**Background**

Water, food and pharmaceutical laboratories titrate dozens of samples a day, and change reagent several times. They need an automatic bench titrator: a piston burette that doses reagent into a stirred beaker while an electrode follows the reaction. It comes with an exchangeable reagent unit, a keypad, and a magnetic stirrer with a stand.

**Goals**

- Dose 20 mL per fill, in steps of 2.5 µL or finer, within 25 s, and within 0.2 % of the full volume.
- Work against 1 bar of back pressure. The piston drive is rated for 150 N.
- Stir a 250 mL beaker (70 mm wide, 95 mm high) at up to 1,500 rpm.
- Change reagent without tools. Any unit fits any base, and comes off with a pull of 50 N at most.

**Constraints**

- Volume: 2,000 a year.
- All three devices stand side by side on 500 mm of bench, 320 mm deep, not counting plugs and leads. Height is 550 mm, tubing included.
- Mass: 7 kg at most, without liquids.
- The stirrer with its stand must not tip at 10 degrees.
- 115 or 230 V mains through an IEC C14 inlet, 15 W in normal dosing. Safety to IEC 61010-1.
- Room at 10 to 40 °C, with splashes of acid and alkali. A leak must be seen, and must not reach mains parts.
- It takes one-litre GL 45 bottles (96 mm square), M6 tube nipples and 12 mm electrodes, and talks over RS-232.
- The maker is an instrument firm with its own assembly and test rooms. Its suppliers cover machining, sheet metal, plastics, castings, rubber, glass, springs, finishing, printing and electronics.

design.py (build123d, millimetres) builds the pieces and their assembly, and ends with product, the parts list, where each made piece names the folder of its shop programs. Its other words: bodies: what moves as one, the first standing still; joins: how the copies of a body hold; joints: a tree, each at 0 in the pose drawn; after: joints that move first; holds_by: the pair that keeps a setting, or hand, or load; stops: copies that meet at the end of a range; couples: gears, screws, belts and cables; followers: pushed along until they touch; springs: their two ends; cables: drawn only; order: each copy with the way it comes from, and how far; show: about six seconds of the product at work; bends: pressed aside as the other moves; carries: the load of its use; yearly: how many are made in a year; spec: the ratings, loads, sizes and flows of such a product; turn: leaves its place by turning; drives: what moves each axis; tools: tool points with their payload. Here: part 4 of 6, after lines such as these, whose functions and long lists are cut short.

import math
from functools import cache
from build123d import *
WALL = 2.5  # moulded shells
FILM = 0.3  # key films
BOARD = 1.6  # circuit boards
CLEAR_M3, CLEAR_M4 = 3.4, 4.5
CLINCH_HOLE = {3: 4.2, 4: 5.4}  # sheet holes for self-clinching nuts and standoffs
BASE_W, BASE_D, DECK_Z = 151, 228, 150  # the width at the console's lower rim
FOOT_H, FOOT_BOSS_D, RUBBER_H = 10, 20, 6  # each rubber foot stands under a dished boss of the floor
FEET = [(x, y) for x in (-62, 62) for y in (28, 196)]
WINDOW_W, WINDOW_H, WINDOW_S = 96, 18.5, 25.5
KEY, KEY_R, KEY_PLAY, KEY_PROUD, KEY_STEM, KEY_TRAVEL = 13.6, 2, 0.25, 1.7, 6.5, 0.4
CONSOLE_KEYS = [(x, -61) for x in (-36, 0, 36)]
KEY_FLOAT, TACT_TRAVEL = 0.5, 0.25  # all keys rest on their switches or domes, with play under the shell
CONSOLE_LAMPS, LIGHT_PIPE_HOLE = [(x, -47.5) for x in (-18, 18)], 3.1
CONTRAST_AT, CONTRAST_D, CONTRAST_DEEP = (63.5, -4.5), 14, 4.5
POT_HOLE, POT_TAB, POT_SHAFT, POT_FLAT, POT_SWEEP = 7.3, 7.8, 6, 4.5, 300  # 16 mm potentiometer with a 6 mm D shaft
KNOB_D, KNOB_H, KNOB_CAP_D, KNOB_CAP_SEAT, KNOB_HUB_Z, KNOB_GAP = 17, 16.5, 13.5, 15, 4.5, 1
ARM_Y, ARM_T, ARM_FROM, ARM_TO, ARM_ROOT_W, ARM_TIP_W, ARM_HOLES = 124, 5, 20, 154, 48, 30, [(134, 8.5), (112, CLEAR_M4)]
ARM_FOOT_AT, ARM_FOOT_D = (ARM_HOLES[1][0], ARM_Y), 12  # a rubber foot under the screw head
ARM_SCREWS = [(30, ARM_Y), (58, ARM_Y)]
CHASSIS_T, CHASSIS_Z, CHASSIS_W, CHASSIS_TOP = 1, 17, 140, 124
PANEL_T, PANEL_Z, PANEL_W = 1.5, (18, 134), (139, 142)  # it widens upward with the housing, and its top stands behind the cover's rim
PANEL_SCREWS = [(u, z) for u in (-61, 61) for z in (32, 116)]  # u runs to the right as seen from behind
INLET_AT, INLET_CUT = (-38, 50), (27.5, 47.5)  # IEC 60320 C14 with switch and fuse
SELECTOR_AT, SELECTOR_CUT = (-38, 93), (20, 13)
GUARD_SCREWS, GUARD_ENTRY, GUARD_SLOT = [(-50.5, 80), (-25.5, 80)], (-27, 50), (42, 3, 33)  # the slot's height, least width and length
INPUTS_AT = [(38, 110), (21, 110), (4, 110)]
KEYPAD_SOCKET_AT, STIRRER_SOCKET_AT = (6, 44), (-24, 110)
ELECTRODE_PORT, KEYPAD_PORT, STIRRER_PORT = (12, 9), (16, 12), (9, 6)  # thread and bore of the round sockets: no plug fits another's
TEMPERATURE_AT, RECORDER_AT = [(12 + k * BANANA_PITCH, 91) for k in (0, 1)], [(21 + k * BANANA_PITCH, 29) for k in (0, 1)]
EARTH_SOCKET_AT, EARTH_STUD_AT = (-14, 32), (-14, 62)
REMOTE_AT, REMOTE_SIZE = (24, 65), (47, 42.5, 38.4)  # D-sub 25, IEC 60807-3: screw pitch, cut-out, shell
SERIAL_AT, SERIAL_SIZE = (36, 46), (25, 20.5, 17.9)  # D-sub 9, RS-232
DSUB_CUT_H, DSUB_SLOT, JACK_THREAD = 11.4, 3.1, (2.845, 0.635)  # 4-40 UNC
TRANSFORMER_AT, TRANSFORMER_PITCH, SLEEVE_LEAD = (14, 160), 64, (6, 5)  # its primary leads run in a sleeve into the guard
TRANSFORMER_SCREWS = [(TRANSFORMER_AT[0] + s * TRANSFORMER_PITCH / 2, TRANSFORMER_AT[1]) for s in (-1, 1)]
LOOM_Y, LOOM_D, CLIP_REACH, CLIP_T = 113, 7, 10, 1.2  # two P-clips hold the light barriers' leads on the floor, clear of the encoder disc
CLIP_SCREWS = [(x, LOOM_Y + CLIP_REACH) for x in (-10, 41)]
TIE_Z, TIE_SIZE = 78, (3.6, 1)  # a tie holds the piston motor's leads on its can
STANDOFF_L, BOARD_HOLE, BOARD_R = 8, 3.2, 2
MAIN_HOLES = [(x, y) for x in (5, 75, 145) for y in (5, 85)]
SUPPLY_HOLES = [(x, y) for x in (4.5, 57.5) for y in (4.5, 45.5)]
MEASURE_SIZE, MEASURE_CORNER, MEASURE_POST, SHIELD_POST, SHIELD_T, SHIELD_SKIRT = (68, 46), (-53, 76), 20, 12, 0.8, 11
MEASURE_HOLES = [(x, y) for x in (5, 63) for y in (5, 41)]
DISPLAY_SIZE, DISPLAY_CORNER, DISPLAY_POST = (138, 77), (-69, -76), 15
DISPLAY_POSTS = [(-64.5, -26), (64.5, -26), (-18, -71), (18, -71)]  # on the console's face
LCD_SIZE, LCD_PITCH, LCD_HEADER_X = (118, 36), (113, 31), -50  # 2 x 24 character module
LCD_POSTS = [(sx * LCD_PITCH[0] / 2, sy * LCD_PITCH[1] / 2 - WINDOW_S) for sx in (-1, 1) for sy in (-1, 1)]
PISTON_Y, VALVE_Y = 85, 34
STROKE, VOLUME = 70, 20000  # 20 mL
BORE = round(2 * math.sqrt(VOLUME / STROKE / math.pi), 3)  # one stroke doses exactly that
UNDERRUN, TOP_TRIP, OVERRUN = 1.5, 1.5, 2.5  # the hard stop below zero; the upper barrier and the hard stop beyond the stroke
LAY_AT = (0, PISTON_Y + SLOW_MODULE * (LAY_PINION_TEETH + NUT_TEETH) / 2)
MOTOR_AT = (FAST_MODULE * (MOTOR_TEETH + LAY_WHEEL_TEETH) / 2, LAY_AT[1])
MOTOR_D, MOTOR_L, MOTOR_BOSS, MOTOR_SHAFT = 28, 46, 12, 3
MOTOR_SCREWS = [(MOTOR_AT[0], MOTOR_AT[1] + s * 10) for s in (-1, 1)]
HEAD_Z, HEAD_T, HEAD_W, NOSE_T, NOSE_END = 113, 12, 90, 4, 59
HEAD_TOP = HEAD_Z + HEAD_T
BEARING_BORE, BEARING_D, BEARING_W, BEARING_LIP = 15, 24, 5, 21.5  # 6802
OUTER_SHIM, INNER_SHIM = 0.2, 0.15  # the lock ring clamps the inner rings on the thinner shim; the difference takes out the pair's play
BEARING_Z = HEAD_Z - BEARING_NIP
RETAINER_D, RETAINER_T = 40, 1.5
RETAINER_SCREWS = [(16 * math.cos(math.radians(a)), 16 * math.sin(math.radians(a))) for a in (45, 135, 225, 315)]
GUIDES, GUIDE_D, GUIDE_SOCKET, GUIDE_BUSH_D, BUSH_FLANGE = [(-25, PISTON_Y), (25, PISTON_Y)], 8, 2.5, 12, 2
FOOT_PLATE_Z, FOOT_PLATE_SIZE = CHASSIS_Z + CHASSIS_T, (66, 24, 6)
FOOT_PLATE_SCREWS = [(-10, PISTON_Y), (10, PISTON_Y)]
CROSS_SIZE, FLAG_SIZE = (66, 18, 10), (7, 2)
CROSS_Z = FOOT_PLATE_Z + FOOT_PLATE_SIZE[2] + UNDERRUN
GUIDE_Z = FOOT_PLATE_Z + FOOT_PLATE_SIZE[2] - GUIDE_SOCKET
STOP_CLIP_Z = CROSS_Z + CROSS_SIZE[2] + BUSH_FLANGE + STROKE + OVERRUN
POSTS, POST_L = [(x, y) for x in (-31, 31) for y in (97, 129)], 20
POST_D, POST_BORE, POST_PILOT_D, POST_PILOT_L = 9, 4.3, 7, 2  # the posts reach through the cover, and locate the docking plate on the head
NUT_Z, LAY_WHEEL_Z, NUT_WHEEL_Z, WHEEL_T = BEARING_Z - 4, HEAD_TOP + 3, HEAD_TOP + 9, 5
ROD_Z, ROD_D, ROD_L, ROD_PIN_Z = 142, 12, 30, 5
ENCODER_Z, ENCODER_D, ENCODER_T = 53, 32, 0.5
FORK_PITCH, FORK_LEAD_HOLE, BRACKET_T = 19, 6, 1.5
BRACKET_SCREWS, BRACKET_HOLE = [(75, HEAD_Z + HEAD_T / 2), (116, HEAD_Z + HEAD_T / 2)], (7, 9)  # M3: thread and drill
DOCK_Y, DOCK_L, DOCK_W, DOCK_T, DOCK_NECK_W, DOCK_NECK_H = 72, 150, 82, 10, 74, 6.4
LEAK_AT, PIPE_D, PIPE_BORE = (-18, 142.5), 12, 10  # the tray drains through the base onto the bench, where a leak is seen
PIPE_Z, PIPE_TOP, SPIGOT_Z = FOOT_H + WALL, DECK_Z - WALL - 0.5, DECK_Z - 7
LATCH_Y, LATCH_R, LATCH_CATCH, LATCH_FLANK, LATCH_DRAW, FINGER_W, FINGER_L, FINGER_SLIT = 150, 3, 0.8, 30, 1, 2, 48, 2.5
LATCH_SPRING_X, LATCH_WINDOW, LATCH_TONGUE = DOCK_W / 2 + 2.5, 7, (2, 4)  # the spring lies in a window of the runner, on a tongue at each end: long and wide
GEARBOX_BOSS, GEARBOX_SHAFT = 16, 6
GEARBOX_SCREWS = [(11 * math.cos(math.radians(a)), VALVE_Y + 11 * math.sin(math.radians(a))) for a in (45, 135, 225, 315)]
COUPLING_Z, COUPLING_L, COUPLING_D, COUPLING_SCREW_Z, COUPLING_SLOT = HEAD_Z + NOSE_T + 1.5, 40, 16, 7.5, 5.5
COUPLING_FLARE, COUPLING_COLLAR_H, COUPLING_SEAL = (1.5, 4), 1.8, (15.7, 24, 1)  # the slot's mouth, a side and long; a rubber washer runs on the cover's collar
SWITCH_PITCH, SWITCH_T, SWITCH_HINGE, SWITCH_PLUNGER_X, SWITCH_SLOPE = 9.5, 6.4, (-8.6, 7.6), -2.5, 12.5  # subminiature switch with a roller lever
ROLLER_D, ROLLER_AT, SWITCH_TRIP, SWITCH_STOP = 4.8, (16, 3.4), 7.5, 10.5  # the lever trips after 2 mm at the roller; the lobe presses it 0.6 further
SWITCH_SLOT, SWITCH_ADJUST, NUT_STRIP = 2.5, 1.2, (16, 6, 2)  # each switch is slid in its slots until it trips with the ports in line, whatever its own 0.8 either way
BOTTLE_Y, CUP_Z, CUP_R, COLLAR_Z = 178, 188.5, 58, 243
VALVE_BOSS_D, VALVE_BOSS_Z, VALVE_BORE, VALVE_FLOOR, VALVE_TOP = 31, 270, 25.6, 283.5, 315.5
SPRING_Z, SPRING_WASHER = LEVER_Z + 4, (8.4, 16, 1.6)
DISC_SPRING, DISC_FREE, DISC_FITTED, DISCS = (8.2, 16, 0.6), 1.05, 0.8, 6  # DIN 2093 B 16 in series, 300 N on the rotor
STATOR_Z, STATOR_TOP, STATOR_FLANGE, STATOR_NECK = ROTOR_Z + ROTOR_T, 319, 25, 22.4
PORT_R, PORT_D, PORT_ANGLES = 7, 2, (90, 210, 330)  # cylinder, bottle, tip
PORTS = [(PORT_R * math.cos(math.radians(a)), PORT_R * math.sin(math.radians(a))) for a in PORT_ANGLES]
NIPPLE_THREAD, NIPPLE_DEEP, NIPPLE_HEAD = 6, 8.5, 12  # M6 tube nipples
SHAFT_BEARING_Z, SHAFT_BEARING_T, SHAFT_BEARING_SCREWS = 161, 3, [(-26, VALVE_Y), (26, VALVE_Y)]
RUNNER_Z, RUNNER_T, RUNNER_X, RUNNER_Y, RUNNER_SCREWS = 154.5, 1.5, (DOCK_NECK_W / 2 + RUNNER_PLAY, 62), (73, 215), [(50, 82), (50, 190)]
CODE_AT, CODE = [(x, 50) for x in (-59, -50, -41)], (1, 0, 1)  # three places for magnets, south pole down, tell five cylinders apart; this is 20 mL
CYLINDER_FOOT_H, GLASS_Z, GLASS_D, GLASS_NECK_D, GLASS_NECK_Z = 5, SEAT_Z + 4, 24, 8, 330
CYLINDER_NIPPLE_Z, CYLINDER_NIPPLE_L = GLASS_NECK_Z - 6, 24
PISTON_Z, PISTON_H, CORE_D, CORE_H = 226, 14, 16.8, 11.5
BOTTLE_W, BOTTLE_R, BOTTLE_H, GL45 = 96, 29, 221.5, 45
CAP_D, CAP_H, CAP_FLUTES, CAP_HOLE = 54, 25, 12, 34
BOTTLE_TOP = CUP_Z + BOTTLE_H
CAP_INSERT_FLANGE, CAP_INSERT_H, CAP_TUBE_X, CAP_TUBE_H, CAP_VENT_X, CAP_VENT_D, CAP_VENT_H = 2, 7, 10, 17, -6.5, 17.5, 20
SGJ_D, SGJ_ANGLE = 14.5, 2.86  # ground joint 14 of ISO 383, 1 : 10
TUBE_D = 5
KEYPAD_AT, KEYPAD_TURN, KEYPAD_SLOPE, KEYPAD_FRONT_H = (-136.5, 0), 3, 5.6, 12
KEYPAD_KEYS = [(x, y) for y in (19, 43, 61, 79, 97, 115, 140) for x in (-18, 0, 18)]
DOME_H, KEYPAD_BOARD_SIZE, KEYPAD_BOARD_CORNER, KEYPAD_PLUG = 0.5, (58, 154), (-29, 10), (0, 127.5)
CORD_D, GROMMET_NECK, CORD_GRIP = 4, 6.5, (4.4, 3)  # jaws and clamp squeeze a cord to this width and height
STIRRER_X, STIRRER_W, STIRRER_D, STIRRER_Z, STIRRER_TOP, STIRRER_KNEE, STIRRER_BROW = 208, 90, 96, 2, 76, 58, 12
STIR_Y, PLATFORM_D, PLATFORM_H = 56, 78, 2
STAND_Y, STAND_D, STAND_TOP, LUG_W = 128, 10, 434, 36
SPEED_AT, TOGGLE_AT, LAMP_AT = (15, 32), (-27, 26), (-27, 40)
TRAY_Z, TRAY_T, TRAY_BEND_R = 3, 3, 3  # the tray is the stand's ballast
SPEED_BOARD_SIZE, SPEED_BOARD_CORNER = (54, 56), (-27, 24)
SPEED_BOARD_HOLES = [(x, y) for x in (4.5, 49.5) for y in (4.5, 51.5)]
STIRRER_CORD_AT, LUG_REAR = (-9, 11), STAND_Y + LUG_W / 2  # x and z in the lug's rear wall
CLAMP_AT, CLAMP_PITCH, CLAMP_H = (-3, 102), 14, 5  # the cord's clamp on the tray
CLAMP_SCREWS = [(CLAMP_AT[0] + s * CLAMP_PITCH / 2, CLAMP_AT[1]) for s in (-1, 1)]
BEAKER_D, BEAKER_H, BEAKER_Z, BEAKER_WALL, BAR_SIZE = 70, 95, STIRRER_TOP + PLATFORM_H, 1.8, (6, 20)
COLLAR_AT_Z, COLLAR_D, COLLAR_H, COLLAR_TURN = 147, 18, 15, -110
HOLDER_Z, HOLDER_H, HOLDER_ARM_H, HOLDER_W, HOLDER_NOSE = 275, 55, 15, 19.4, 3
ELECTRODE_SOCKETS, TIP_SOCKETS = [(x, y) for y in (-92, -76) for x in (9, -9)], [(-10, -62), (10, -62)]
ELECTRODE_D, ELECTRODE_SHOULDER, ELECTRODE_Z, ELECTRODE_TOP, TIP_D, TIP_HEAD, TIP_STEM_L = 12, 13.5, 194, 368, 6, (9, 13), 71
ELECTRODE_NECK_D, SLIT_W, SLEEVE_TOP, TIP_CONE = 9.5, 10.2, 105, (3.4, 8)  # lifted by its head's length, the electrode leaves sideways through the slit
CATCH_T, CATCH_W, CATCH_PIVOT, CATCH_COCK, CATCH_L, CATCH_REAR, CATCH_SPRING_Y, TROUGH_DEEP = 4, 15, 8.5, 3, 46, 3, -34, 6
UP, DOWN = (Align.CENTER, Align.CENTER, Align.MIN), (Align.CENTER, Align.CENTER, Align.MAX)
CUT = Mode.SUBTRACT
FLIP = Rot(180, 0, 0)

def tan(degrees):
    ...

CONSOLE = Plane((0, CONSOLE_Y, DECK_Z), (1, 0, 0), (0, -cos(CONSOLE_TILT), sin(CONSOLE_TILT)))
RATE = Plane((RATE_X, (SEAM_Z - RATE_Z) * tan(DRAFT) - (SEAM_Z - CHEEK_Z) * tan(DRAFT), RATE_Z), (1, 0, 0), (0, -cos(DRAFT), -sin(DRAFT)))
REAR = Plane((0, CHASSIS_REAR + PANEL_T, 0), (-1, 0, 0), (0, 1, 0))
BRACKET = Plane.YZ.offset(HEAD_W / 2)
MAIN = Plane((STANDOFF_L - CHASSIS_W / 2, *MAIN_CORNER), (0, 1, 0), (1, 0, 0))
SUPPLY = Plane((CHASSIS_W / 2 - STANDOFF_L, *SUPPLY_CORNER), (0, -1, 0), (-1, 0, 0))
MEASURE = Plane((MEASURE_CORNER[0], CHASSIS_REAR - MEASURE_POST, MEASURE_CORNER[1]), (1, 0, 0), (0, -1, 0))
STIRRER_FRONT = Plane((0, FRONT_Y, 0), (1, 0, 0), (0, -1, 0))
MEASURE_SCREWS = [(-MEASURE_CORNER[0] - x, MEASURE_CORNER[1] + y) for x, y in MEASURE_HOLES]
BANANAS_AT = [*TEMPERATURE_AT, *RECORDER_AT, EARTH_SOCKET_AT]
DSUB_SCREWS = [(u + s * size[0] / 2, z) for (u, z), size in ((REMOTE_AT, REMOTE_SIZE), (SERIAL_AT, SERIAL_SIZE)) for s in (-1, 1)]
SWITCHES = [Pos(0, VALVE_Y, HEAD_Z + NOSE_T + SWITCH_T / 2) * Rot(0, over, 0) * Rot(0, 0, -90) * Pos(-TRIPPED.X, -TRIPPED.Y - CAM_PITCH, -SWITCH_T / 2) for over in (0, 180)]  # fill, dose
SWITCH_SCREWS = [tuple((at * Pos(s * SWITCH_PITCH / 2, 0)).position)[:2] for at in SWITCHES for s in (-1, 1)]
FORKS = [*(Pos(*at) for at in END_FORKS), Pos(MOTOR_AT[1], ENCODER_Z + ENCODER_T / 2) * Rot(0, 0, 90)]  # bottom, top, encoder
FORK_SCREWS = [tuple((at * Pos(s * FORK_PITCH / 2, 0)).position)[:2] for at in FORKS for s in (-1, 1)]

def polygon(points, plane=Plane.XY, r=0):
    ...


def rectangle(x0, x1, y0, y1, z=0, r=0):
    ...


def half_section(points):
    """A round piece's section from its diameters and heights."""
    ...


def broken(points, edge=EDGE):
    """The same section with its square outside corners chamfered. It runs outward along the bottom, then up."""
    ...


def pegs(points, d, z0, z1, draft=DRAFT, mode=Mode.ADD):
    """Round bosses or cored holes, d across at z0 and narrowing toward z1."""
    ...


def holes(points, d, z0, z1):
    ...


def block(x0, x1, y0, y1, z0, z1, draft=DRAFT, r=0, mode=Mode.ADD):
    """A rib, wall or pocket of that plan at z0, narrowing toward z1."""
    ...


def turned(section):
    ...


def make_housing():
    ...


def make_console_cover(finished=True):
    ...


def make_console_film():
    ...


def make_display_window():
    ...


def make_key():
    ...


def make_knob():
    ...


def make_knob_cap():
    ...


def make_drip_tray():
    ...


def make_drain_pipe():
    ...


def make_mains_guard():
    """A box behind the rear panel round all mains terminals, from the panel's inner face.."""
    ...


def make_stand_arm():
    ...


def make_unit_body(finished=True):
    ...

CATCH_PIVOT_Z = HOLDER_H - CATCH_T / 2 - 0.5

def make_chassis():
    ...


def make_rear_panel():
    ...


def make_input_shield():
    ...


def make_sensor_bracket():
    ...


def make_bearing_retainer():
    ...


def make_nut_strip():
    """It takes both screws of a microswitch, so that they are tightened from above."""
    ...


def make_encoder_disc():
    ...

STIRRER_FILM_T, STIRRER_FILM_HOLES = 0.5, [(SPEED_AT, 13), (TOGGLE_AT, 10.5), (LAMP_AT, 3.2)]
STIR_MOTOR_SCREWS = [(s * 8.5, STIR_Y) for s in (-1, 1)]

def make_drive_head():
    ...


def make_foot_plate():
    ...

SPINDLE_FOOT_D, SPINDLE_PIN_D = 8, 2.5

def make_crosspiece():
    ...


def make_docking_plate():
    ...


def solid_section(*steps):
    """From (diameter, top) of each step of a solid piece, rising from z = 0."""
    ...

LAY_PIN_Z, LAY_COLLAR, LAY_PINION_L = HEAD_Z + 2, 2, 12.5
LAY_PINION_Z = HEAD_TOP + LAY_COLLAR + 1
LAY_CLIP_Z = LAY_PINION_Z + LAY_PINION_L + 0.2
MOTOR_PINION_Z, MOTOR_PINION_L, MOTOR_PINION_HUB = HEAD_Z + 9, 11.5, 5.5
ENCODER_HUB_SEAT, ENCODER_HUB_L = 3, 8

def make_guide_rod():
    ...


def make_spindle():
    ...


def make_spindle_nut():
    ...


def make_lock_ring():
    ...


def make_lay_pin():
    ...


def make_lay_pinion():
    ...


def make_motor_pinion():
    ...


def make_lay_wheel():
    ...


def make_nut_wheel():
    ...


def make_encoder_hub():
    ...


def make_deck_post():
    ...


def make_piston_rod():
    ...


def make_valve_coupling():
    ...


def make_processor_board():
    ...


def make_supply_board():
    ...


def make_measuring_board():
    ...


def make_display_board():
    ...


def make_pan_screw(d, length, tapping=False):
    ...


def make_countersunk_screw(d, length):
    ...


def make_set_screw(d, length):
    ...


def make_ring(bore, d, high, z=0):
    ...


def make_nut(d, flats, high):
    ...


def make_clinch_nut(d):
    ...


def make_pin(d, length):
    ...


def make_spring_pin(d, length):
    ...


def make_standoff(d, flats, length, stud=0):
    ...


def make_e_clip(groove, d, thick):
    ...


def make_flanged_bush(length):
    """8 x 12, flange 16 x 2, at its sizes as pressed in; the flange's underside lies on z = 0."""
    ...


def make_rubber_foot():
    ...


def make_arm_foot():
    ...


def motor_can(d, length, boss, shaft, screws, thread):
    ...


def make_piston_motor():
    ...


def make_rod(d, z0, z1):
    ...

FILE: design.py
def make_valve_motor():
    with BuildPart() as motor:
        add(motor_can(27.7, 71, (GEARBOX_BOSS, 2), GEARBOX_SHAFT, [(x, y - VALVE_Y) for x, y in GEARBOX_SCREWS], 3))
        pegs([(0, 0)], 28, -33, -5.5, 0)  # planetary gearbox, 100 : 1
        pegs([(0, 0)], 8.8, -73, -33, 0)
    return motor.part


def make_valve_motor_shaft():
    with BuildPart() as shaft:
        add(make_rod(GEARBOX_SHAFT, -5, 16))
        extrude(rectangle(2.5, 5, -5, 5, 4), 12, mode=CUT)
    return shaft.part


def make_stirrer_motor():
    return motor_can(24.4, 12.3, (6, 1.2), 2, [(x, 0) for x, y in STIR_MOTOR_SCREWS], 2)


@cache
def make_light_barrier():
    with BuildPart() as fork:
        with BuildSketch():
            SlotCenterToCenter(FORK_PITCH, 6)
        extrude(amount=-3)
        with Locations((-3.9, 0), (3.9, 0)):
            Box(4.4, 6, 10, align=DOWN)
        holes([(s * FORK_PITCH / 2, 0) for s in (-1, 1)], 3.2, -3, 0)
    return fork.part


@cache
def make_microswitch():
    with BuildPart() as case:
        with Locations((0, 2.2, SWITCH_T / 2)):
            Box(19.8, 10.2, SWITCH_T)
        holes([(s * SWITCH_PITCH / 2, 0) for s in (-1, 1)], 2.35, 0, SWITCH_T)
        with Locations((SWITCH_PLUNGER_X, 5.9, SWITCH_T / 2)):
            Box(2.9, 2.8, 2.1, mode=CUT)  # the plunger's guide
        with Locations((*SWITCH_HINGE, SWITCH_T / 2)):
            Cylinder(0.65, 3.8, mode=CUT)
        with Locations(*[(x, -6.1, SWITCH_T / 2) for x in (-8, 0.8, 8)]):
            Box(0.5, 6.4, 3.2)  # terminals
    return case.part


@cache
def make_switch_lever():
    """About its hinge, with the roller and the plunger that follows it."""
    (reach, rise), plunger = ROLLER_AT, SWITCH_PLUNGER_X - SWITCH_HINGE[0]
    with BuildPart() as lever:
        with Locations(Rot(0, 0, SWITCH_SLOPE)):
            Cylinder(0.6, 3.6)
            with Locations((reach / 2, 0)):
                Box(reach, 0.3, 3.6)
            with Locations(*[(reach, rise / 2 + 0.3, s * 1.65) for s in (-1, 1)]):
                Box(2, rise + 0.9, 0.3)  # ears
            with Locations(ROLLER_AT):
                Cylinder(ROLLER_D / 2, 3)
        with Locations(Pos(plunger, plunger * tan(SWITCH_SLOPE) - 0.1) * Rot(90, 0, 0)):
            Cylinder(1, 2.5, align=UP)
    return lever.part


def make_transformer():
    """EI 54 / 23 in a foot frame."""
    with BuildPart() as transformer:
        with BuildSketch():
            SlotCenterToCenter(TRANSFORMER_PITCH, 12)
        extrude(amount=1)
        Box(54, 23, 46, align=UP)
        with Locations((0, 0, 23)):
            Box(35, 42, 26)  # windings
        with Locations(*[(x, -17, 36) for x in (0, 10)]):
            Box(2.8, 0.8, 5, align=UP)  # tags of the secondary
        with Locations(Pos(-GUARD_ENTRY[0] - TRANSFORMER_AT[0], 21, GUARD_ENTRY[1] - CHASSIS_Z - CHASSIS_T) * Rot(-90, 0, 0)):
            Cylinder(SLEEVE_LEAD[0] / 2, SLEEVE_LEAD[1], align=UP)
        holes([(s * TRANSFORMER_PITCH / 2, 0) for s in (-1, 1)], CLEAR_M4, 0, 1)
    return transformer.part


def snap_in(cut, flange, behind):
    """Flange, body and two snaps of a part that clicks into the rear panel."""
    extrude(rectangle(-flange[0] / 2, flange[0] / 2, -flange[1] / 2, flange[1] / 2, r=2), 3)
    extrude(rectangle(0.2 - cut[0] / 2, cut[0] / 2 - 0.2, 0.2 - cut[1] / 2, cut[1] / 2 - 0.2, r=2), -behind)
    for s in (-1, 1):
        extrude(polygon([(s * (cut[0] / 2 - 0.5), -PANEL_T - 0.05), (s * (cut[0] / 2 + 0.6), -PANEL_T - 0.05), (s * (cut[0] / 2 - 0.5), -PANEL_T - 7)], Plane.XZ), 4, both=True)


C14_Y, C14 = -13.5, [(-12.3, -8.3), (12.3, -8.3), (12.3, 3.3), (7.3, 8.3), (-7.3, 8.3), (-12.3, 3.3)]  # IEC 60320
C14_PINS = [(-7, C14_Y - 2), (7, C14_Y - 2), (0, C14_Y + 2)]


def make_mains_inlet():
    with BuildPart() as inlet:
        snap_in(INLET_CUT, (31, 51.5), 24)
        extrude(polygon([(x, y + C14_Y) for x, y in C14], Plane.XY.offset(3)), -16.5, mode=CUT)
        with Locations(*[(x, y, -13.5) for x, y in C14_PINS]):
            Box(2, 4, 15, align=UP)
        with Locations(*[(x, y, -24) for x, y in C14_PINS + [(x, y) for x in (-4, 4) for y in (10.5, 17.5)]]):
            Box(0.8, 4.8, 8, align=DOWN)  # tabs
        extrude(rectangle(-12, 12, -3.7, 4.3, 3, 1), 1)  # fuse drawer
        extrude(polygon([(-8.8, 3), (8.8, 3), (8.8, 6.5), (0, 4), (-8.8, 4)], Plane.XZ.offset(-14)), 6.3, both=True)  # rocker
    return inlet.part


def make_mains_connector():
    with BuildPart() as plug:
        extrude(polygon([(0.99 * x, 0.99 * y + C14_Y) for x, y in C14], Plane.XY.offset(-13.5)), 17)
        with Locations(*[(x, y, -13.5) for x, y in C14_PINS]):
            Box(1.92, 4, 15.5, align=UP, mode=CUT)  # contacts that grip the pins
        block(-14, 14, C14_Y - 9, C14_Y + 8.5, 3.5, 32, 5, 4)
        pegs([(0, C14_Y)], 11, 32, 50, 4)
    return plug.part


def make_mains_plug():
    with BuildPart() as plug:  # CEE 7/7
        revolve(half_section([(0, 0), (36, 0), (36, 18), (26, 24), (20, 42), (10, 46), (9, 62), (0, 62)]), Axis.Z)
        pegs([(-9.5, 0), (9.5, 0)], 4.8, 0, -19, 0)
    return plug.part


def make_voltage_selector():
    with BuildPart() as selector:
        snap_in(SELECTOR_CUT, (24, 17), 13)
        extrude(rectangle(-7, 1, -3, 3, 3), 1)
        with Locations(*[(x, y, -13) for x in (-6, 0, 6) for y in (-3, 3)]):
            Box(0.5, 2.8, 5, align=DOWN)
    return selector.part


SOCKET_HIGH, SOCKET_BEHIND, PLUG_L = 9, 12, 32


@cache
def make_round_socket(d, head, high, bore, behind):
    """A panel socket: head in front of the panel, thread and solder tag behind it."""
    return turned([(0, -behind - 4), (2.5, -behind - 4), (2.5, -behind), (d, -behind), (d, 0), (head, 0), (head, high), (bore, high), (bore, high - 8), (0, high - 8)])


def make_port(thread, bore):
    return make_round_socket(thread, thread + 3, SOCKET_HIGH, bore, SOCKET_BEHIND)


def make_cable_plug(thread, bore):
    d = thread + 2
    return turned([(0, -8), (bore, -8), (bore, 0), (d, 0), (d, 0.6 * PLUG_L), (0.65 * d, 0.65 * PLUG_L), (6, PLUG_L), (0, PLUG_L)])


def make_dsub(size):
    pitch, cut, wide = size
    with BuildPart() as socket:
        extrude(rectangle(-pitch / 2 - 3, pitch / 2 + 3, -6.2, 6.2, r=1), -4)
        extrude(rectangle(-wide / 2 - 0.5, wide / 2 + 0.5, -5, 5, -4, 2), -7)
        shell = lambda less: polygon([(s * (wide / 2 - less - (y < 0) * 1.3), y * (4.2 - less)) for s, y in ((-1, -1), (1, -1), (1, 1), (-1, 1))], r=1.5)
        extrude(shell(0), 6)
        extrude(shell(0.5), 6, mode=CUT)
        holes([(s * pitch / 2, 0) for s in (-1, 1)], JACK_THREAD[0], -4, 0)
    return socket.part


@cache
def make_cable_clip():
    """About its screw, on the face that it is screwed to."""
    outer = LOOM_D / 2 + CLIP_T
    with BuildPart() as clip:
        with BuildSketch(Plane.YZ):
            add(rectangle(-CLIP_REACH, 4.5, 0, 2 * CLIP_T))
            with Locations((-CLIP_REACH, outer)):
                Circle(outer)
                Circle(LOOM_D / 2, mode=CUT)
        extrude(amount=5, both=True)
        holes([(0, 0)], CLEAR_M4, 0, 2 * CLIP_T)
    return clip.part


def make_cable_tie():
    """Drawn tight round the motor and its two leads."""
    wide, thick = TIE_SIZE
    with BuildPart() as tie:
        with BuildSketch():
            Circle(MOTOR_D / 2 + thick)
            with Locations((-MOTOR_D / 2, 0)):
                RectangleRounded(2 * (1.4 + thick), 3 + 2 * thick, thick)
            with Locations((0, MOTOR_D / 2 + 2)):
                Rectangle(4, 4)  # head
            Circle(MOTOR_D / 2, mode=CUT)
            with Locations((-MOTOR_D / 2, 0)):
                Rectangle(2 * 1.4, 3, mode=CUT)
        extrude(amount=wide)
    return tie.part


def make_cord_clamp():
    with BuildPart() as clamp:
        with BuildSketch():
            SlotCenterToCenter(CLAMP_PITCH, 7)
        extrude(amount=CLAMP_H)
        with BuildSketch(Plane.XZ):
            RectangleRounded(CORD_GRIP[0], 2 * CORD_GRIP[1], 1)
        extrude(amount=4, both=True, mode=CUT)
        holes([(s * CLAMP_PITCH / 2, 0) for s in (-1, 1)], 3.2, 0, CLAMP_H)
    return clamp.part


def make_ring_terminal():
    with BuildPart() as terminal:
        with BuildSketch():
            Circle(4)
            Rectangle(9, 4, align=(Align.MIN, Align.CENTER))
            Circle(2.15, mode=CUT)
        extrude(amount=0.75)
        with Locations(Pos(7, 0, 2.15) * Rot(0, 90, 0)):
            Cylinder(2.15, 10, align=UP)
    return terminal.part


@cache
def make_potentiometer():
    with BuildPart() as pot:
        Cylinder(8.25, 8.5, align=DOWN)
        with Locations((0, -6.25, -2.6)):
            Box(14, 12.5, 1.4)
        with Locations(*[(x, -8.75, -3.55) for x in (-5, 0, 5)]):
            Box(2.2, 17.5, 0.5)  # lugs
        Cylinder(3.5, 7, align=UP)
        with Locations((POT_TAB, 0, 0.5)):
            Box(0.9, 2.4, 2)
        holes([(0, 0)], POT_SHAFT + 0.1, -1.5, 7)
    return pot.part


@cache
def make_potentiometer_shaft():
    with BuildPart() as shaft:
        add(make_rod(POT_SHAFT, -1.4, 15))
        extrude(rectangle(-5, 5, POT_FLAT - POT_SHAFT / 2, 5, 7.5), 8, mode=CUT)
    return shaft.part


def make_toggle_switch():
    with BuildPart() as switch:
        Box(7.9, 13.2, 9.7, align=DOWN)
        Cylinder(3, 9, align=UP)
        holes([(0, 0)], 4.4, 4.6, 9)
        with Locations((0, 0, -9.7), (0, -4.7, -9.7)):
            Box(2, 0.8, 4.2, align=DOWN)
    return switch.part


def make_toggle_lever():
    """About its pivot."""
    with BuildPart() as lever:
        Sphere(2.15)
        Cone(1, 1.5, 11, align=UP)
        with Locations((0, 0, 11)):
            Sphere(1.5)
    return lever.part


def make_lamp():
    with BuildPart() as lamp:
        Cylinder(1.5, 5.2, align=UP)
        fillet(lamp.edges().sort_by(Axis.Z)[-1], 1.4)
        Cylinder(1.9, 1, align=UP)
        Box(3, 0.5, 4, align=DOWN)
    return lamp.part


def make_lcd():
    """It stands on four tapped posts."""
    with BuildPart() as lcd:
        with Locations((0, -WINDOW_S, 6)):
            Box(*LCD_SIZE, BOARD, align=UP)
            Box(103, 26, DISPLAY_POST - 6 - 0.3, align=UP)
        pegs(LCD_POSTS, 4.6, 0, 6, 0)
        holes(LCD_POSTS, 2.5, 0, 6)
        with Locations((LCD_HEADER_X, -WINDOW_S, 0)):
            Box(5, 20, 6, align=UP)  # pin header, 2 x 8
    return lcd.part


@cache
def make_key_switch():
    with BuildPart() as switch:
        Box(6, 6, 3.5, align=UP)
        holes([(0, 0)], 3.6, 2 - TACT_TRAVEL, 3.5)
    return switch.part


@cache
def make_snap_dome():
    return turned([(8.1, 0), (8.4, 0), (3, DOME_H), (0, DOME_H), (0, DOME_H - 0.1), (2.9, DOME_H - 0.1)])


def make_contrast_pot():
    with BuildPart() as pot:
        Cylinder(5.15, 5, align=UP)
        holes([(0, 0)], 4.1, 2, 5)
    return pot.part


def make_contrast_wheel():
    top = DISPLAY_POST + WALL - CONTRAST_DEEP + 1
    with BuildPart() as wheel:
        revolve(half_section([(0, 2), (4, 2), (4, top - 2), (CONTRAST_D, top - 2), (CONTRAST_D, top), (0, top)]), Axis.Z)
        with PolarLocations(CONTRAST_D / 2, 20):
            Box(0.8, 0.9, 2 * top, mode=CUT)
    return wheel.part


@cache
def make_code_sensor():
    with BuildPart() as sensor:
        Box(8, 20, 5, align=DOWN)
    return sensor.part


def make_grommet(wall):
    """Bend relief that grips the cord; z = 0 is the wall's outside."""
    return turned([(CORD_D, -wall - 1.8), (9, -wall - 1.8), (9, -wall - 0.3), (GROMMET_NECK + 0.1, -wall - 0.3), (GROMMET_NECK + 0.1, 0.3), (8.5, 0.3), (5.5, 10), (CORD_D, 10)])


@cache
def make_tube_nipple():
    with BuildPart() as nipple:
        revolve(half_section([(PORT_D, -NIPPLE_DEEP), (4.8, -NIPPLE_DEEP), (4.8, 1.6 - NIPPLE_DEEP), (NIPPLE_THREAD, 2 - NIPPLE_DEEP), (NIPPLE_THREAD, 3), (TUBE_D, 3), (PORT_D, 3)]), Axis.Z)
        with BuildSketch(Plane.XY.offset(3)):
            RegularPolygon(3.8, 6, major_radius=False)
            Circle(TUBE_D / 2 + 0.05, mode=CUT)
        extrude(amount=NIPPLE_HEAD - 3)
    return nipple.part


def make_glass_cylinder():
    top, neck = PISTON_Z + PISTON_H + STROKE + OVERRUN + 1 - GLASS_Z, GLASS_NECK_Z - GLASS_Z
    return turned([(BORE + 1, 0), (GLASS_D, 0), (GLASS_D, top + 2), (GLASS_NECK_D, top + 8), (GLASS_NECK_D, neck), (PORT_D, neck), (PORT_D, top + 3), (BORE, top), (BORE, 2)])


def make_bottle():
    rows = [(130, BOTTLE_W, BOTTLE_R), (142, 94, 32), (153, 85, 35), (163, 71, 33), (173, 56, 27), (182, 49, 24)]  # height, width, corner
    with BuildPart() as bottle:
        for wall, mode in ((0, Mode.ADD), (3.5, CUT)):
            sections = [rectangle(wall - w / 2, w / 2 - wall, wall - w / 2, w / 2 - wall, z - wall / 2 * (z < 182), r - wall) for z, w, r in rows]
            extrude(sections[0], 1.3 * wall - rows[0][0] + wall / 2, mode=mode)
            loft(sections, mode=mode)
            if not wall:
                fillet(bottle.edges().group_by(Axis.Z)[0], 5)
                revolve(half_section([(0, 182), (48.6, 182), (49, 186), (58, 186.5), (59, 189), (58, 191.5), (43, 193), (43, 205), (GL45, 206), (GL45, BOTTLE_H), (0, BOTTLE_H)]), Axis.Z)
        holes([(0, 0)], 34, 180, BOTTLE_H)
    return bottle.part


def make_bottle_cap():
    with BuildPart() as cap:
        pegs([(0, 0)], CAP_D, 0, CAP_H, 1.5)
        fillet(cap.edges().sort_by(Axis.Z)[-1], 2)
        with PolarLocations(CAP_D / 2 + 7.4, CAP_FLUTES):
            with Locations(Pos(0, 0, 4) * Rot(0, -1.5, 0)):
                Cone(8.6, 8.9, CAP_H, align=UP, mode=CUT)
        holes([(0, 0)], GL45, 0, CAP_H - WALL)  # GL 45
        pegs([(0, 0)], GL45 + 3, 0, 4.5, 2, CUT)
        holes([(0, 0)], CAP_HOLE, CAP_H - WALL, CAP_H)
    return cap.part


def make_beaker():
    with BuildPart() as beaker:
        for wall, mode in ((0, Mode.ADD), (BEAKER_WALL, CUT)):
            d = BEAKER_D - 2 * wall
            with BuildSketch(Plane.XZ) as section:
                Polygon((0, wall), (d / 2, wall), (d / 2, BEAKER_H - 7), (d / 2 + 3.5, BEAKER_H), (0, BEAKER_H), align=None)
                fillet(section.vertices().filter_by(lambda v: abs(v.X - d / 2) < 0.01), 5 - wall)
            revolve(axis=Axis.Z, mode=mode)
            with Locations(Rot(0, 0, 45) * Pos(BEAKER_D / 2 - 5, 0, BEAKER_H - 16 + wall)):  # spout
                Cone(2, 13 - wall, 16 - wall, align=UP, mode=mode)
    return beaker.part


def make_stirring_bar():
    with BuildPart() as bar:
        Cylinder(BAR_SIZE[0] / 2, BAR_SIZE[1], rotation=(0, 90, 0))
        fillet(bar.edges().filter_by(GeomType.CIRCLE), 2.5)
    return bar.part


ELECTRODE_NECK = HOLDER_Z + HOLDER_H - HOLDER_ARM_H - ELECTRODE_Z


def make_electrode_glass():
    with BuildPart() as glass:
        shaft = [(12, 11), (12, SLEEVE_TOP - 2), (ELECTRODE_NECK_D, SLEEVE_TOP), (ELECTRODE_NECK_D, ELECTRODE_NECK)]
        revolve(half_section([(0, 5), (7, 5), (7, 9), *shaft, (0, ELECTRODE_NECK)]), Axis.Z)
        with Locations((0, 0, 4)):
            Sphere(4)
        with Locations(Pos(0, 0, (SLEEVE_TOP + ELECTRODE_NECK) / 2) * Rot(0, 90, 0)):  # refill port and its stopper
            Cylinder(2.5, 7, align=UP)
            pegs([(0, 0)], 6.5, 7, 9, 5)
    return glass.part


def make_electrode_head():
    top, seat = ELECTRODE_TOP - ELECTRODE_Z, ELECTRODE_NECK + HOLDER_ARM_H
    neck = [(0, ELECTRODE_NECK), (ELECTRODE_D, ELECTRODE_NECK), (ELECTRODE_D, seat), (ELECTRODE_SHOULDER, seat), (ELECTRODE_SHOULDER, top - 24)]
    with BuildPart() as head:
        revolve(half_section(broken([*neck, (14.5, top - 24), (14.5, top - 11), (10.5, top - 11), (10.5, top), (0, top)], 0.6)), Axis.Z)
        with Locations((0, 0, top - 17.5)):
            with PolarLocations(7.4, 12):
                Box(1, 1.2, 13, mode=CUT)
    return head.part


def make_electrode_sleeve():
    return turned([(12, 85), (12.9, 85), (SGJ_D, SLEEVE_TOP - 4), (17, SLEEVE_TOP - 4), (17, SLEEVE_TOP), (12, SLEEVE_TOP)])  # SGJ 14


def make_tip_capillary():
    """With its anti-diffusion valve."""
    return turned([(1, 0), (3, 0), (3, 5), (PORT_D + 0.1, 6), (PORT_D + 0.1, 73), (1, 73)])


def make_thumb_screw():
    return turned(broken([(0, -8), (4, -8), (4, 0), (10, 0), (10, 5), (0, 5)], 0.4))


@cache
def make_magnet(d, high):
    return turned(broken(solid_section((d, high)), 0.15))


# Where the pieces sit

def on(frame, points, z=0, turn=Location()):
    return [Location(frame) * Pos(x, y, z) * turn for x, y in points]


def point(frame, x=0, y=0, z=0):
    return tuple((Location(frame) * Pos(x, y, z)).position)


BENCH, OVER, ACROSS_X, ACROSS_Y = Location(), Rot(0, 180, 0), Rot(0, 90, 0), Rot(90, 0, 0)
FLOOR_Z = CHASSIS_Z + CHASSIS_T
PISTON_AXIS, VALVE_AXIS, LAY_AXIS, MOTOR_AXIS, BOTTLE_AXIS = Pos(0, PISTON_Y), Pos(0, VALVE_Y), Pos(*LAY_AT), Pos(*MOTOR_AT), Pos(0, BOTTLE_Y)
DISPLAY = CONSOLE.offset(-WALL - DISPLAY_POST - BOARD)
KEYPAD = Pos(*KEYPAD_AT, KEYPAD_FRONT_H) * Rot(0, 0, KEYPAD_TURN) * Rot(KEYPAD_SLOPE, 0, 0)
STIRRER = Pos(STIRRER_X, 0)
FRONT, STIR_AXIS, STAND = STIRRER * Location(STIRRER_FRONT), STIRRER * Pos(0, STIR_Y), STIRRER * Pos(0, STAND_Y)
SPEED_BOARD = STIRRER * Pos(*SPEED_BOARD_CORNER, TRAY_Z + STANDOFF_L)
STIRRER_CORD = STIRRER * Pos(STIRRER_CORD_AT[0], LUG_REAR - (STIRRER_CORD_AT[1] - STIRRER_Z) * tan(1), STIRRER_CORD_AT[1]) * Rot(-90, 0, 0)
COLLAR, HOLDER = STAND * Pos(0, 0, COLLAR_AT_Z) * Rot(0, 0, COLLAR_TURN), STAND * Pos(0, 0, HOLDER_Z)
CATCH = HOLDER * Pos(0, CATCH_PIVOT, CATCH_PIVOT_Z)
ELECTRODE, TIP = STAND * Pos(*ELECTRODE_SOCKETS[0], ELECTRODE_Z), HOLDER * Pos(*TIP_SOCKETS[0], HOLDER_H)
POTS = [Location(RATE) * Pos(0, 0, -WALL), FRONT * Pos(*SPEED_AT, -TRAY_T)]
KNOBS = [Location(RATE) * Pos(0, 0, KNOB_GAP), FRONT * Pos(*SPEED_AT, STIRRER_FILM_T + KNOB_GAP)]
TOGGLE, TOGGLE_PIVOT, TOGGLE_SWING = FRONT * Pos(*TOGGLE_AT, -TRAY_T), 6.8, 25
SWITCH_LEVERS = [at * Pos(*SWITCH_HINGE, SWITCH_T / 2) * Rot(0, 0, -pressed) for at, pressed in zip(SWITCHES, (SWITCH_TRIP, 0))]
CONSOLE_KEY_AT, KEYPAD_KEY_AT = on(CONSOLE, CONSOLE_KEYS, -KEY_FLOAT), on(KEYPAD, KEYPAD_KEYS, -KEY_FLOAT)
RUNNER_BOSSES = [(s * x, y) for s in (1, -1) for x, y in RUNNER_SCREWS]
LATCH_SPRINGS = [Pos(s * LATCH_SPRING_X, LATCH_Y, RUNNER_Z + RUNNER_T / 2) * Rot(0, s * 90, 0) for s in (1, -1)]
NIPPLES = [*on(VALVE_AXIS, PORTS, STATOR_TOP), PISTON_AXIS * Pos(0, 0, CYLINDER_NIPPLE_Z + CYLINDER_NIPPLE_L), BOTTLE_AXIS * Pos(CAP_TUBE_X, 0, BOTTLE_TOP + CAP_TUBE_H), TIP * Pos(0, 0, TIP_HEAD[1] + 4)]
PLUGS = on(REAR, [INPUTS_AT[0], KEYPAD_SOCKET_AT, STIRRER_SOCKET_AT], SOCKET_HIGH)
EARTH = Location(REAR) * Pos(*EARTH_STUD_AT) * FLIP
MAINS_PLUG = Pos(70, 500, 18) * Rot(90, 0, 0)
LIGHT_PIPE_L = WALL + DISPLAY_POST - 1.5
DISCS_AT = [VALVE_AXIS * Pos(0, 0, SPRING_Z + SPRING_WASHER[2] + (k + k % 2) * DISC_FITTED) * Rot(180 * (k % 2), 0, 0) for k in range(DISCS)]

if __name__ == "__main__":
    assembly = Compound(children=[
        BENCH * make_housing(),  # Housing-1
        BENCH * make_chassis(),  # Chassis-1
        *[at * make_rubber_foot() for at in on(BENCH, FEET, RUBBER_H)],  # Foot
        *[at * make_pan_screw(3, 16) for at in on(BENCH, FEET, RUBBER_H - 2.2, FLIP)],  # Foot screw
        *[at * make_clinch_nut(3) for at in on(BENCH, FEET, FLOOR_Z) + on(REAR, PANEL_SCREWS, -PANEL_T - CHASSIS_T, FLIP) + on(BRACKET, FORK_SCREWS, BRACKET_T) + on(STIRRER, CLAMP_SCREWS, TRAY_Z, FLIP)],  # Clinch nut M3
        *[at * make_clinch_nut(4) for at in on(BENCH, ARM_SCREWS, FLOOR_Z) + on(BENCH, TRANSFORMER_SCREWS + CLIP_SCREWS, CHASSIS_Z, FLIP)],  # Clinch nut M4
        Pos(0, ARM_Y, FOOT_H - ARM_T) * make_stand_arm(),  # Stand arm-1
        *[at * make_countersunk_screw(4, 16) for at in on(BENCH, ARM_SCREWS, FOOT_H - ARM_T, FLIP)],  # Arm screw
        Pos(*ARM_FOOT_AT, FOOT_H - ARM_T) * make_arm_foot(),  # Arm foot-1
        Pos(*ARM_FOOT_AT, FOOT_H) * make_countersunk_screw(4, 8),  # Arm foot screw-1
        Pos(*TRANSFORMER_AT, FLOOR_Z) * make_transformer(),  # Transformer-1
        *[at * make_pan_screw(4, 6) for at in on(BENCH, TRANSFORMER_SCREWS, FLOOR_Z + 1) + on(BENCH, FOOT_PLATE_SCREWS, CHASSIS_Z, FLIP)],  # Chassis screw
        *[at * make_cable_clip() for at in on(BENCH, CLIP_SCREWS, FLOOR_Z)],  # Cable clip
        *[at * make_pan_screw(4, 6) for at in on(BENCH, CLIP_SCREWS, FLOOR_Z + 2 * CLIP_T)],  # Clip screw
        *[at * make_ring(3, CLINCH_HOLE[3], STANDOFF_L) for at in on(MAIN, MAIN_HOLES, -STANDOFF_L) + on(SUPPLY, SUPPLY_HOLES, -STANDOFF_L) + on(SPEED_BOARD, SPEED_BOARD_HOLES, -STANDOFF_L)],  # Clinch standoff
        Location(MAIN) * make_processor_board(),  # Processor board-1
        Location(SUPPLY) * make_supply_board(),  # Supply board-1
        *[at * make_pan_screw(3, 6) for at in on(MAIN, MAIN_HOLES, BOARD) + on(SUPPLY, SUPPLY_HOLES, BOARD) + on(SPEED_BOARD, SPEED_BOARD_HOLES, BOARD)],  # Board screw
        Location(REAR) * make_rear_panel(),  # Rear panel-1
        *[at * make_pan_screw(3, 6) for at in on(REAR, PANEL_SCREWS + MEASURE_SCREWS)],  # Panel screw
        *[at * make_standoff(JACK_THREAD[0], 4.75, 5, 5) for at in on(REAR, DSUB_SCREWS)],  # Jack post
        Location(REAR) * Pos(*INLET_AT) * make_mains_inlet(),  # Mains inlet-1
        Location(REAR) * Pos(*SELECTOR_AT) * make_voltage_selector(),  # Voltage selector-1
        Location(REAR) * Pos(0, 0, -PANEL_T) * make_mains_guard(),  # Mains guard-1
        *[at * make_pan_screw(2.9, 9.5, True) for at in on(REAR, GUARD_SCREWS)],  # Guard screw
        *[at * make_port(*ELECTRODE_PORT) for at in on(REAR, INPUTS_AT)],  # Electrode socket
        Location(REAR) * Pos(*KEYPAD_SOCKET_AT) * make_port(*KEYPAD_PORT),  # Keypad socket-1
        Location(REAR) * Pos(*STIRRER_SOCKET_AT) * make_port(*STIRRER_PORT),  # Stirrer socket-1
        *[at * make_nut(12, 14, 2) for at in on(REAR, INPUTS_AT, -PANEL_T, FLIP)],  # Panel nut M12
        Location(REAR) * Pos(*KEYPAD_SOCKET_AT, -PANEL_T) * FLIP * make_nut(16, 19, 2),  # Panel nut M16-1
        Location(REAR) * Pos(*STIRRER_SOCKET_AT, -PANEL_T) * FLIP * make_nut(9, 11, 2),  # Panel nut M9-1
        *[at * make_round_socket(6, 9, 2, 4, SOCKET_BEHIND) for at in on(REAR, TEMPERATURE_AT + RECORDER_AT)],  # Banana socket
        Location(REAR) * Pos(*EARTH_SOCKET_AT) * make_round_socket(6, 9, 2, 4, SOCKET_BEHIND),  # Earth socket-1
        *[at * make_nut(6, 8, 2) for at in on(REAR, BANANAS_AT, -PANEL_T, FLIP) + on(FRONT, [TOGGLE_AT])],  # Panel nut M6
        Location(REAR) * Pos(*REMOTE_AT, -PANEL_T) * make_dsub(REMOTE_SIZE),  # Remote socket-1
        Location(REAR) * Pos(*SERIAL_AT, -PANEL_T) * make_dsub(SERIAL_SIZE),  # Serial socket-1
        EARTH * make_rod(4, 0, 12),  # Earth stud-1
        EARTH * Pos(0, 0, PANEL_T) * Rot(0, 0, 90) * make_ring_terminal(),  # Earth terminal-1
        EARTH * Pos(0, 0, PANEL_T + 0.75) * make_ring(4.3, 8, 0.5),  # Toothed washer-1
        EARTH * Pos(0, 0, PANEL_T + 1.25) * make_nut(4, 7, 3.2),  # Earth nut-1
        *[at * make_standoff(3, 5.5, MEASURE_POST) for at in on(MEASURE, MEASURE_HOLES, -MEASURE_POST)],  # Measuring post
        Location(MEASURE) * make_measuring_board(),  # Measuring board-1
        *[at * make_standoff(3, 5.5, SHIELD_POST, 6) for at in on(MEASURE, MEASURE_HOLES, BOARD)],  # Shield post
        Location(MEASURE.offset(BOARD + SHIELD_POST)) * make_input_shield(),  # Input shield-1
        *[at * make_pan_screw(3, 6) for at in on(MEASURE, MEASURE_HOLES, BOARD + SHIELD_POST + SHIELD_T)],  # Shield screw

        Location(REAR) * Pos(*INLET_AT) * make_mains_connector(),  # Mains connector-1
        MAINS_PLUG * make_mains_plug(),  # Mains plug-1
        PLUGS[0] * make_cable_plug(*ELECTRODE_PORT),  # Electrode plug-1
        PLUGS[1] * make_cable_plug(*KEYPAD_PORT),  # Keypad plug-1
        PLUGS[2] * make_cable_plug(*STIRRER_PORT),  # Stirrer plug-1
        *[at * make_potentiometer() for at in POTS],  # Potentiometer
        *[at * make_potentiometer_shaft() for at in POTS],  # Potentiometer shaft
        *[at * make_nut(7, 10, 2) for at in [Location(RATE), FRONT * Pos(*SPEED_AT)]],  # Panel nut M7
        KNOBS[0] * make_knob(),  # Rate knob-1
        KNOBS[1] * make_knob(),  # Speed knob-1
        *[at * Pos(0, 0, KNOB_CAP_SEAT) * make_knob_cap() for at in KNOBS],  # Knob cap

        Pos(0, 0, HEAD_Z) * make_drive_head(),  # Drive head-1
        PISTON_AXIS * Pos(0, 0, FOOT_PLATE_Z) * make_foot_plate(),  # Foot plate-1
        *[at * make_guide_rod() for at in on(BENCH, GUIDES, GUIDE_Z)],  # Guide rod
        *[at * make_countersunk_screw(4, 10) for at in on(BENCH, GUIDES, FOOT_PLATE_Z, FLIP)],  # Lower guide screw
        *[at * make_pan_screw(4, 16) for at in on(BENCH, GUIDES, HEAD_TOP)],  # Upper guide screw
        *[at * make_e_clip(6, 12, 0.7) for at in on(BENCH, GUIDES, STOP_CLIP_Z, Rot(0, 0, 90)) + on(VALVE_AXIS, [(0, 0)], SHAFT_BEARING_Z + SHAFT_BEARING_T)],  # Clip 6
        *[PISTON_AXIS * Pos(0, 0, BEARING_Z + z) * make_ring(18.4, BEARING_D, BEARING_W) for z in (BEARING_W + OUTER_SHIM, 0)],  # Bearing outer ring
        *[PISTON_AXIS * Pos(0, 0, BEARING_Z + z) * make_ring(BEARING_BORE, 17.9, BEARING_W) for z in (BEARING_W + INNER_SHIM, 0)],  # Bearing inner ring
        PISTON_AXIS * Pos(0, 0, BEARING_Z + BEARING_W) * make_ring(20, BEARING_D - 0.1, OUTER_SHIM),  # Outer shim-1
        PISTON_AXIS * Pos(0, 0, BEARING_Z + BEARING_W) * make_ring(BEARING_BORE + 0.1, 18, INNER_SHIM),  # Inner shim-1
        PISTON_AXIS * Pos(0, 0, BEARING_Z - RETAINER_T) * make_bearing_retainer(),  # Bearing retainer-1
        *[at * make_pan_screw(3, 10) for at in on(PISTON_AXIS, RETAINER_SCREWS, BEARING_Z - RETAINER_T, FLIP)],  # Retainer screw
        PISTON_AXIS * Pos(0, 0, NUT_Z) * make_spindle_nut(),  # Spindle nut-1
        PISTON_AXIS * Pos(0, 0, NUT_Z) * make_lock_ring(),  # Lock ring-1
        PISTON_AXIS * Pos(0, 0, NUT_WHEEL_Z) * make_nut_wheel(),  # Nut wheel-1
        LAY_AXIS * Pos(0, 0, LAY_PIN_Z) * make_lay_pin(),  # Lay pin-1
        LAY_AXIS * Pos(0, 0, LAY_PINION_Z) * make_lay_pinion(),  # Lay pinion-1
        LAY_AXIS * Pos(0, 0, LAY_WHEEL_Z) * make_lay_wheel(),  # Lay wheel-1
        LAY_AXIS * Pos(0, 0, LAY_CLIP_Z + 0.05) * Rot(0, 0, -90) * make_e_clip(3.2, 7, 0.6),  # Lay clip-1
        MOTOR_AXIS * Pos(0, 0, HEAD_Z) * make_piston_motor(),  # Piston motor-1
        MOTOR_AXIS * Pos(0, 0, TIE_Z) * make_cable_tie(),  # Cable tie-1
        MOTOR_AXIS * make_rod(MOTOR_SHAFT, ENCODER_Z + ENCODER_T - ENCODER_HUB_SEAT, MOTOR_PINION_Z + MOTOR_PINION_L),  # Piston motor shaft-1
        *[at * make_pan_screw(2.5, 16) for at in on(BENCH, MOTOR_SCREWS, HEAD_TOP)],  # Motor screw
        MOTOR_AXIS * Pos(0, 0, MOTOR_PINION_Z) * make_motor_pinion(),  # Motor pinion-1
        MOTOR_AXIS * Pos(0, 0, ENCODER_Z + ENCODER_T - ENCODER_HUB_SEAT) * make_encoder_hub(),  # Encoder hub-1
        MOTOR_AXIS * Pos(0, 0, ENCODER_Z) * make_encoder_disc(),  # Encoder disc-1
        PISTON_AXIS * Pos(0, 0, CROSS_Z) * make_crosspiece(),  # Crosspiece-1
        *[at * make_flanged_bush(12) for at in on(BENCH, GUIDES, CROSS_Z + CROSS_SIZE[2]) + on(VALVE_AXIS, [(0, 0)], VALVE_FLOOR)],  # Sintered bush
        PISTON_AXIS * Pos(0, 0, CROSS_Z) * make_spindle(),  # Spindle-1
        PISTON_AXIS * Pos(0, 8, CROSS_Z + CROSS_SIZE[2] / 2) * ACROSS_Y * make_spring_pin(SPINDLE_PIN_D, 16),  # Crosspiece pin-1
        PISTON_AXIS * Pos(0, 0, ROD_Z) * make_piston_rod(),  # Piston rod-1
        PISTON_AXIS * Pos(0, ROD_D / 2, ROD_Z + ROD_PIN_Z) * ACROSS_Y * make_spring_pin(SPINDLE_PIN_D, ROD_D),  # Rod pin-1
        Location(BRACKET) * make_sensor_bracket(),  # Sensor bracket-1
        *[at * make_pan_screw(3, 6) for at in on(BRACKET, BRACKET_SCREWS, BRACKET_T)],  # Bracket screw
        *[Location(BRACKET) * at * make_light_barrier() for at in FORKS],  # Light barrier
        *[at * make_pan_screw(3, 6) for at in on(BRACKET, FORK_SCREWS, -3, FLIP)],  # Barrier screw
        VALVE_AXIS * Pos(0, 0, HEAD_Z) * make_valve_motor(),  # Valve motor-1
        VALVE_AXIS * Pos(0, 0, HEAD_Z) * make_valve_motor_shaft(),  # Valve motor shaft-1
        *[at * make_countersunk_screw(3, 8) for at in on(BENCH, GEARBOX_SCREWS, HEAD_Z + NOSE_T)],  # Gearbox screw
        VALVE_AXIS * Pos(0, 0, COUPLING_Z) * make_valve_coupling(),  # Valve coupling-1
        VALVE_AXIS * Pos(7.5, 0, COUPLING_Z + COUPLING_SCREW_Z) * ACROSS_X * make_set_screw(3, 5),  # Coupling screw-1
        *[at * make_microswitch() for at in SWITCHES],  # Microswitch
        *[at * make_switch_lever() for at in SWITCH_LEVERS],  # Microswitch lever
        *[at * make_pan_screw(2, 16) for at in on(BENCH, SWITCH_SCREWS, HEAD_Z + NOSE_T + SWITCH_T)],  # Switch screw
        *[Pos(at.position.X, at.position.Y, HEAD_Z - NUT_STRIP[2]) * make_nut_strip() for at in SWITCHES],  # Nut strip
        *[at * make_deck_post() for at in on(BENCH, POSTS, HEAD_TOP - POST_PILOT_L)],  # Deck post

        BENCH * make_console_cover(),  # Console cover-1
        Location(CONSOLE) * make_console_film(),  # Console film-1
        Location(CONSOLE) * make_display_window(),  # Display window-1
        *[at * make_key() for at in CONSOLE_KEY_AT[:1] + KEYPAD_KEY_AT[6:18]],  # White key
        *[at * make_key() for at in (CONSOLE_KEY_AT[1], KEYPAD_KEY_AT[0])],  # Red key
        *[at * make_key() for at in (CONSOLE_KEY_AT[2], KEYPAD_KEY_AT[2])],  # Green key
        *[at * make_key() for at in KEYPAD_KEY_AT[1:2] + KEYPAD_KEY_AT[3:6] + KEYPAD_KEY_AT[18:]],  # Grey key
        *[at * make_pin(3, LIGHT_PIPE_L) for at in on(CONSOLE, CONSOLE_LAMPS, FILM - LIGHT_PIPE_L)],  # Light pipe
        *[at * make_standoff(3, 5.5, DISPLAY_POST) for at in on(DISPLAY, DISPLAY_POSTS, BOARD)],  # Display post
        *[at * make_countersunk_screw(3, 8) for at in on(CONSOLE, DISPLAY_POSTS)],  # Console screw
        Location(DISPLAY) * make_display_board(),  # Display board-1
        *[at * make_pan_screw(3, 6) for at in on(DISPLAY, DISPLAY_POSTS, 0, FLIP)],  # Display screw
        Location(DISPLAY.offset(BOARD)) * make_lcd(),  # LCD-1
        *[at * make_pan_screw(2.5, 6) for at in on(DISPLAY, LCD_POSTS, 0, FLIP)],  # LCD screw
        *[at * make_key_switch() for at in on(DISPLAY, CONSOLE_KEYS, BOARD)],  # Key switch
        *[at * make_rod(3.5, 2, DISPLAY_POST + WALL - KEY_STEM - KEY_FLOAT) for at in on(DISPLAY, CONSOLE_KEYS, BOARD)],  # Key switch plunger
        Location(DISPLAY) * Pos(*CONTRAST_AT, BOARD) * make_contrast_pot(),  # Contrast trimmer-1
        Location(DISPLAY) * Pos(*CONTRAST_AT, BOARD) * make_contrast_wheel(),  # Contrast wheel-1
        *[at * make_code_sensor() for at in on(BENCH, CODE_AT, DECK_Z - WALL)],  # Code sensor
        VALVE_AXIS * Pos(0, 0, DECK_Z + COUPLING_COLLAR_H) * make_ring(*COUPLING_SEAL),  # Coupling seal-1
        Pos(0, 0, DECK_Z) * make_docking_plate(),  # Docking plate-1
        *[at * make_countersunk_screw(4, 45) for at in on(BENCH, POSTS, DECK_Z + DOCK_T)],  # Deck screw
        BENCH * make_drip_tray(),  # Drip tray-1
        Pos(*LEAK_AT, PIPE_Z) * make_drain_pipe(),  # Drain pipe-1

        BENCH * make_unit_body(),  # Unit body-1
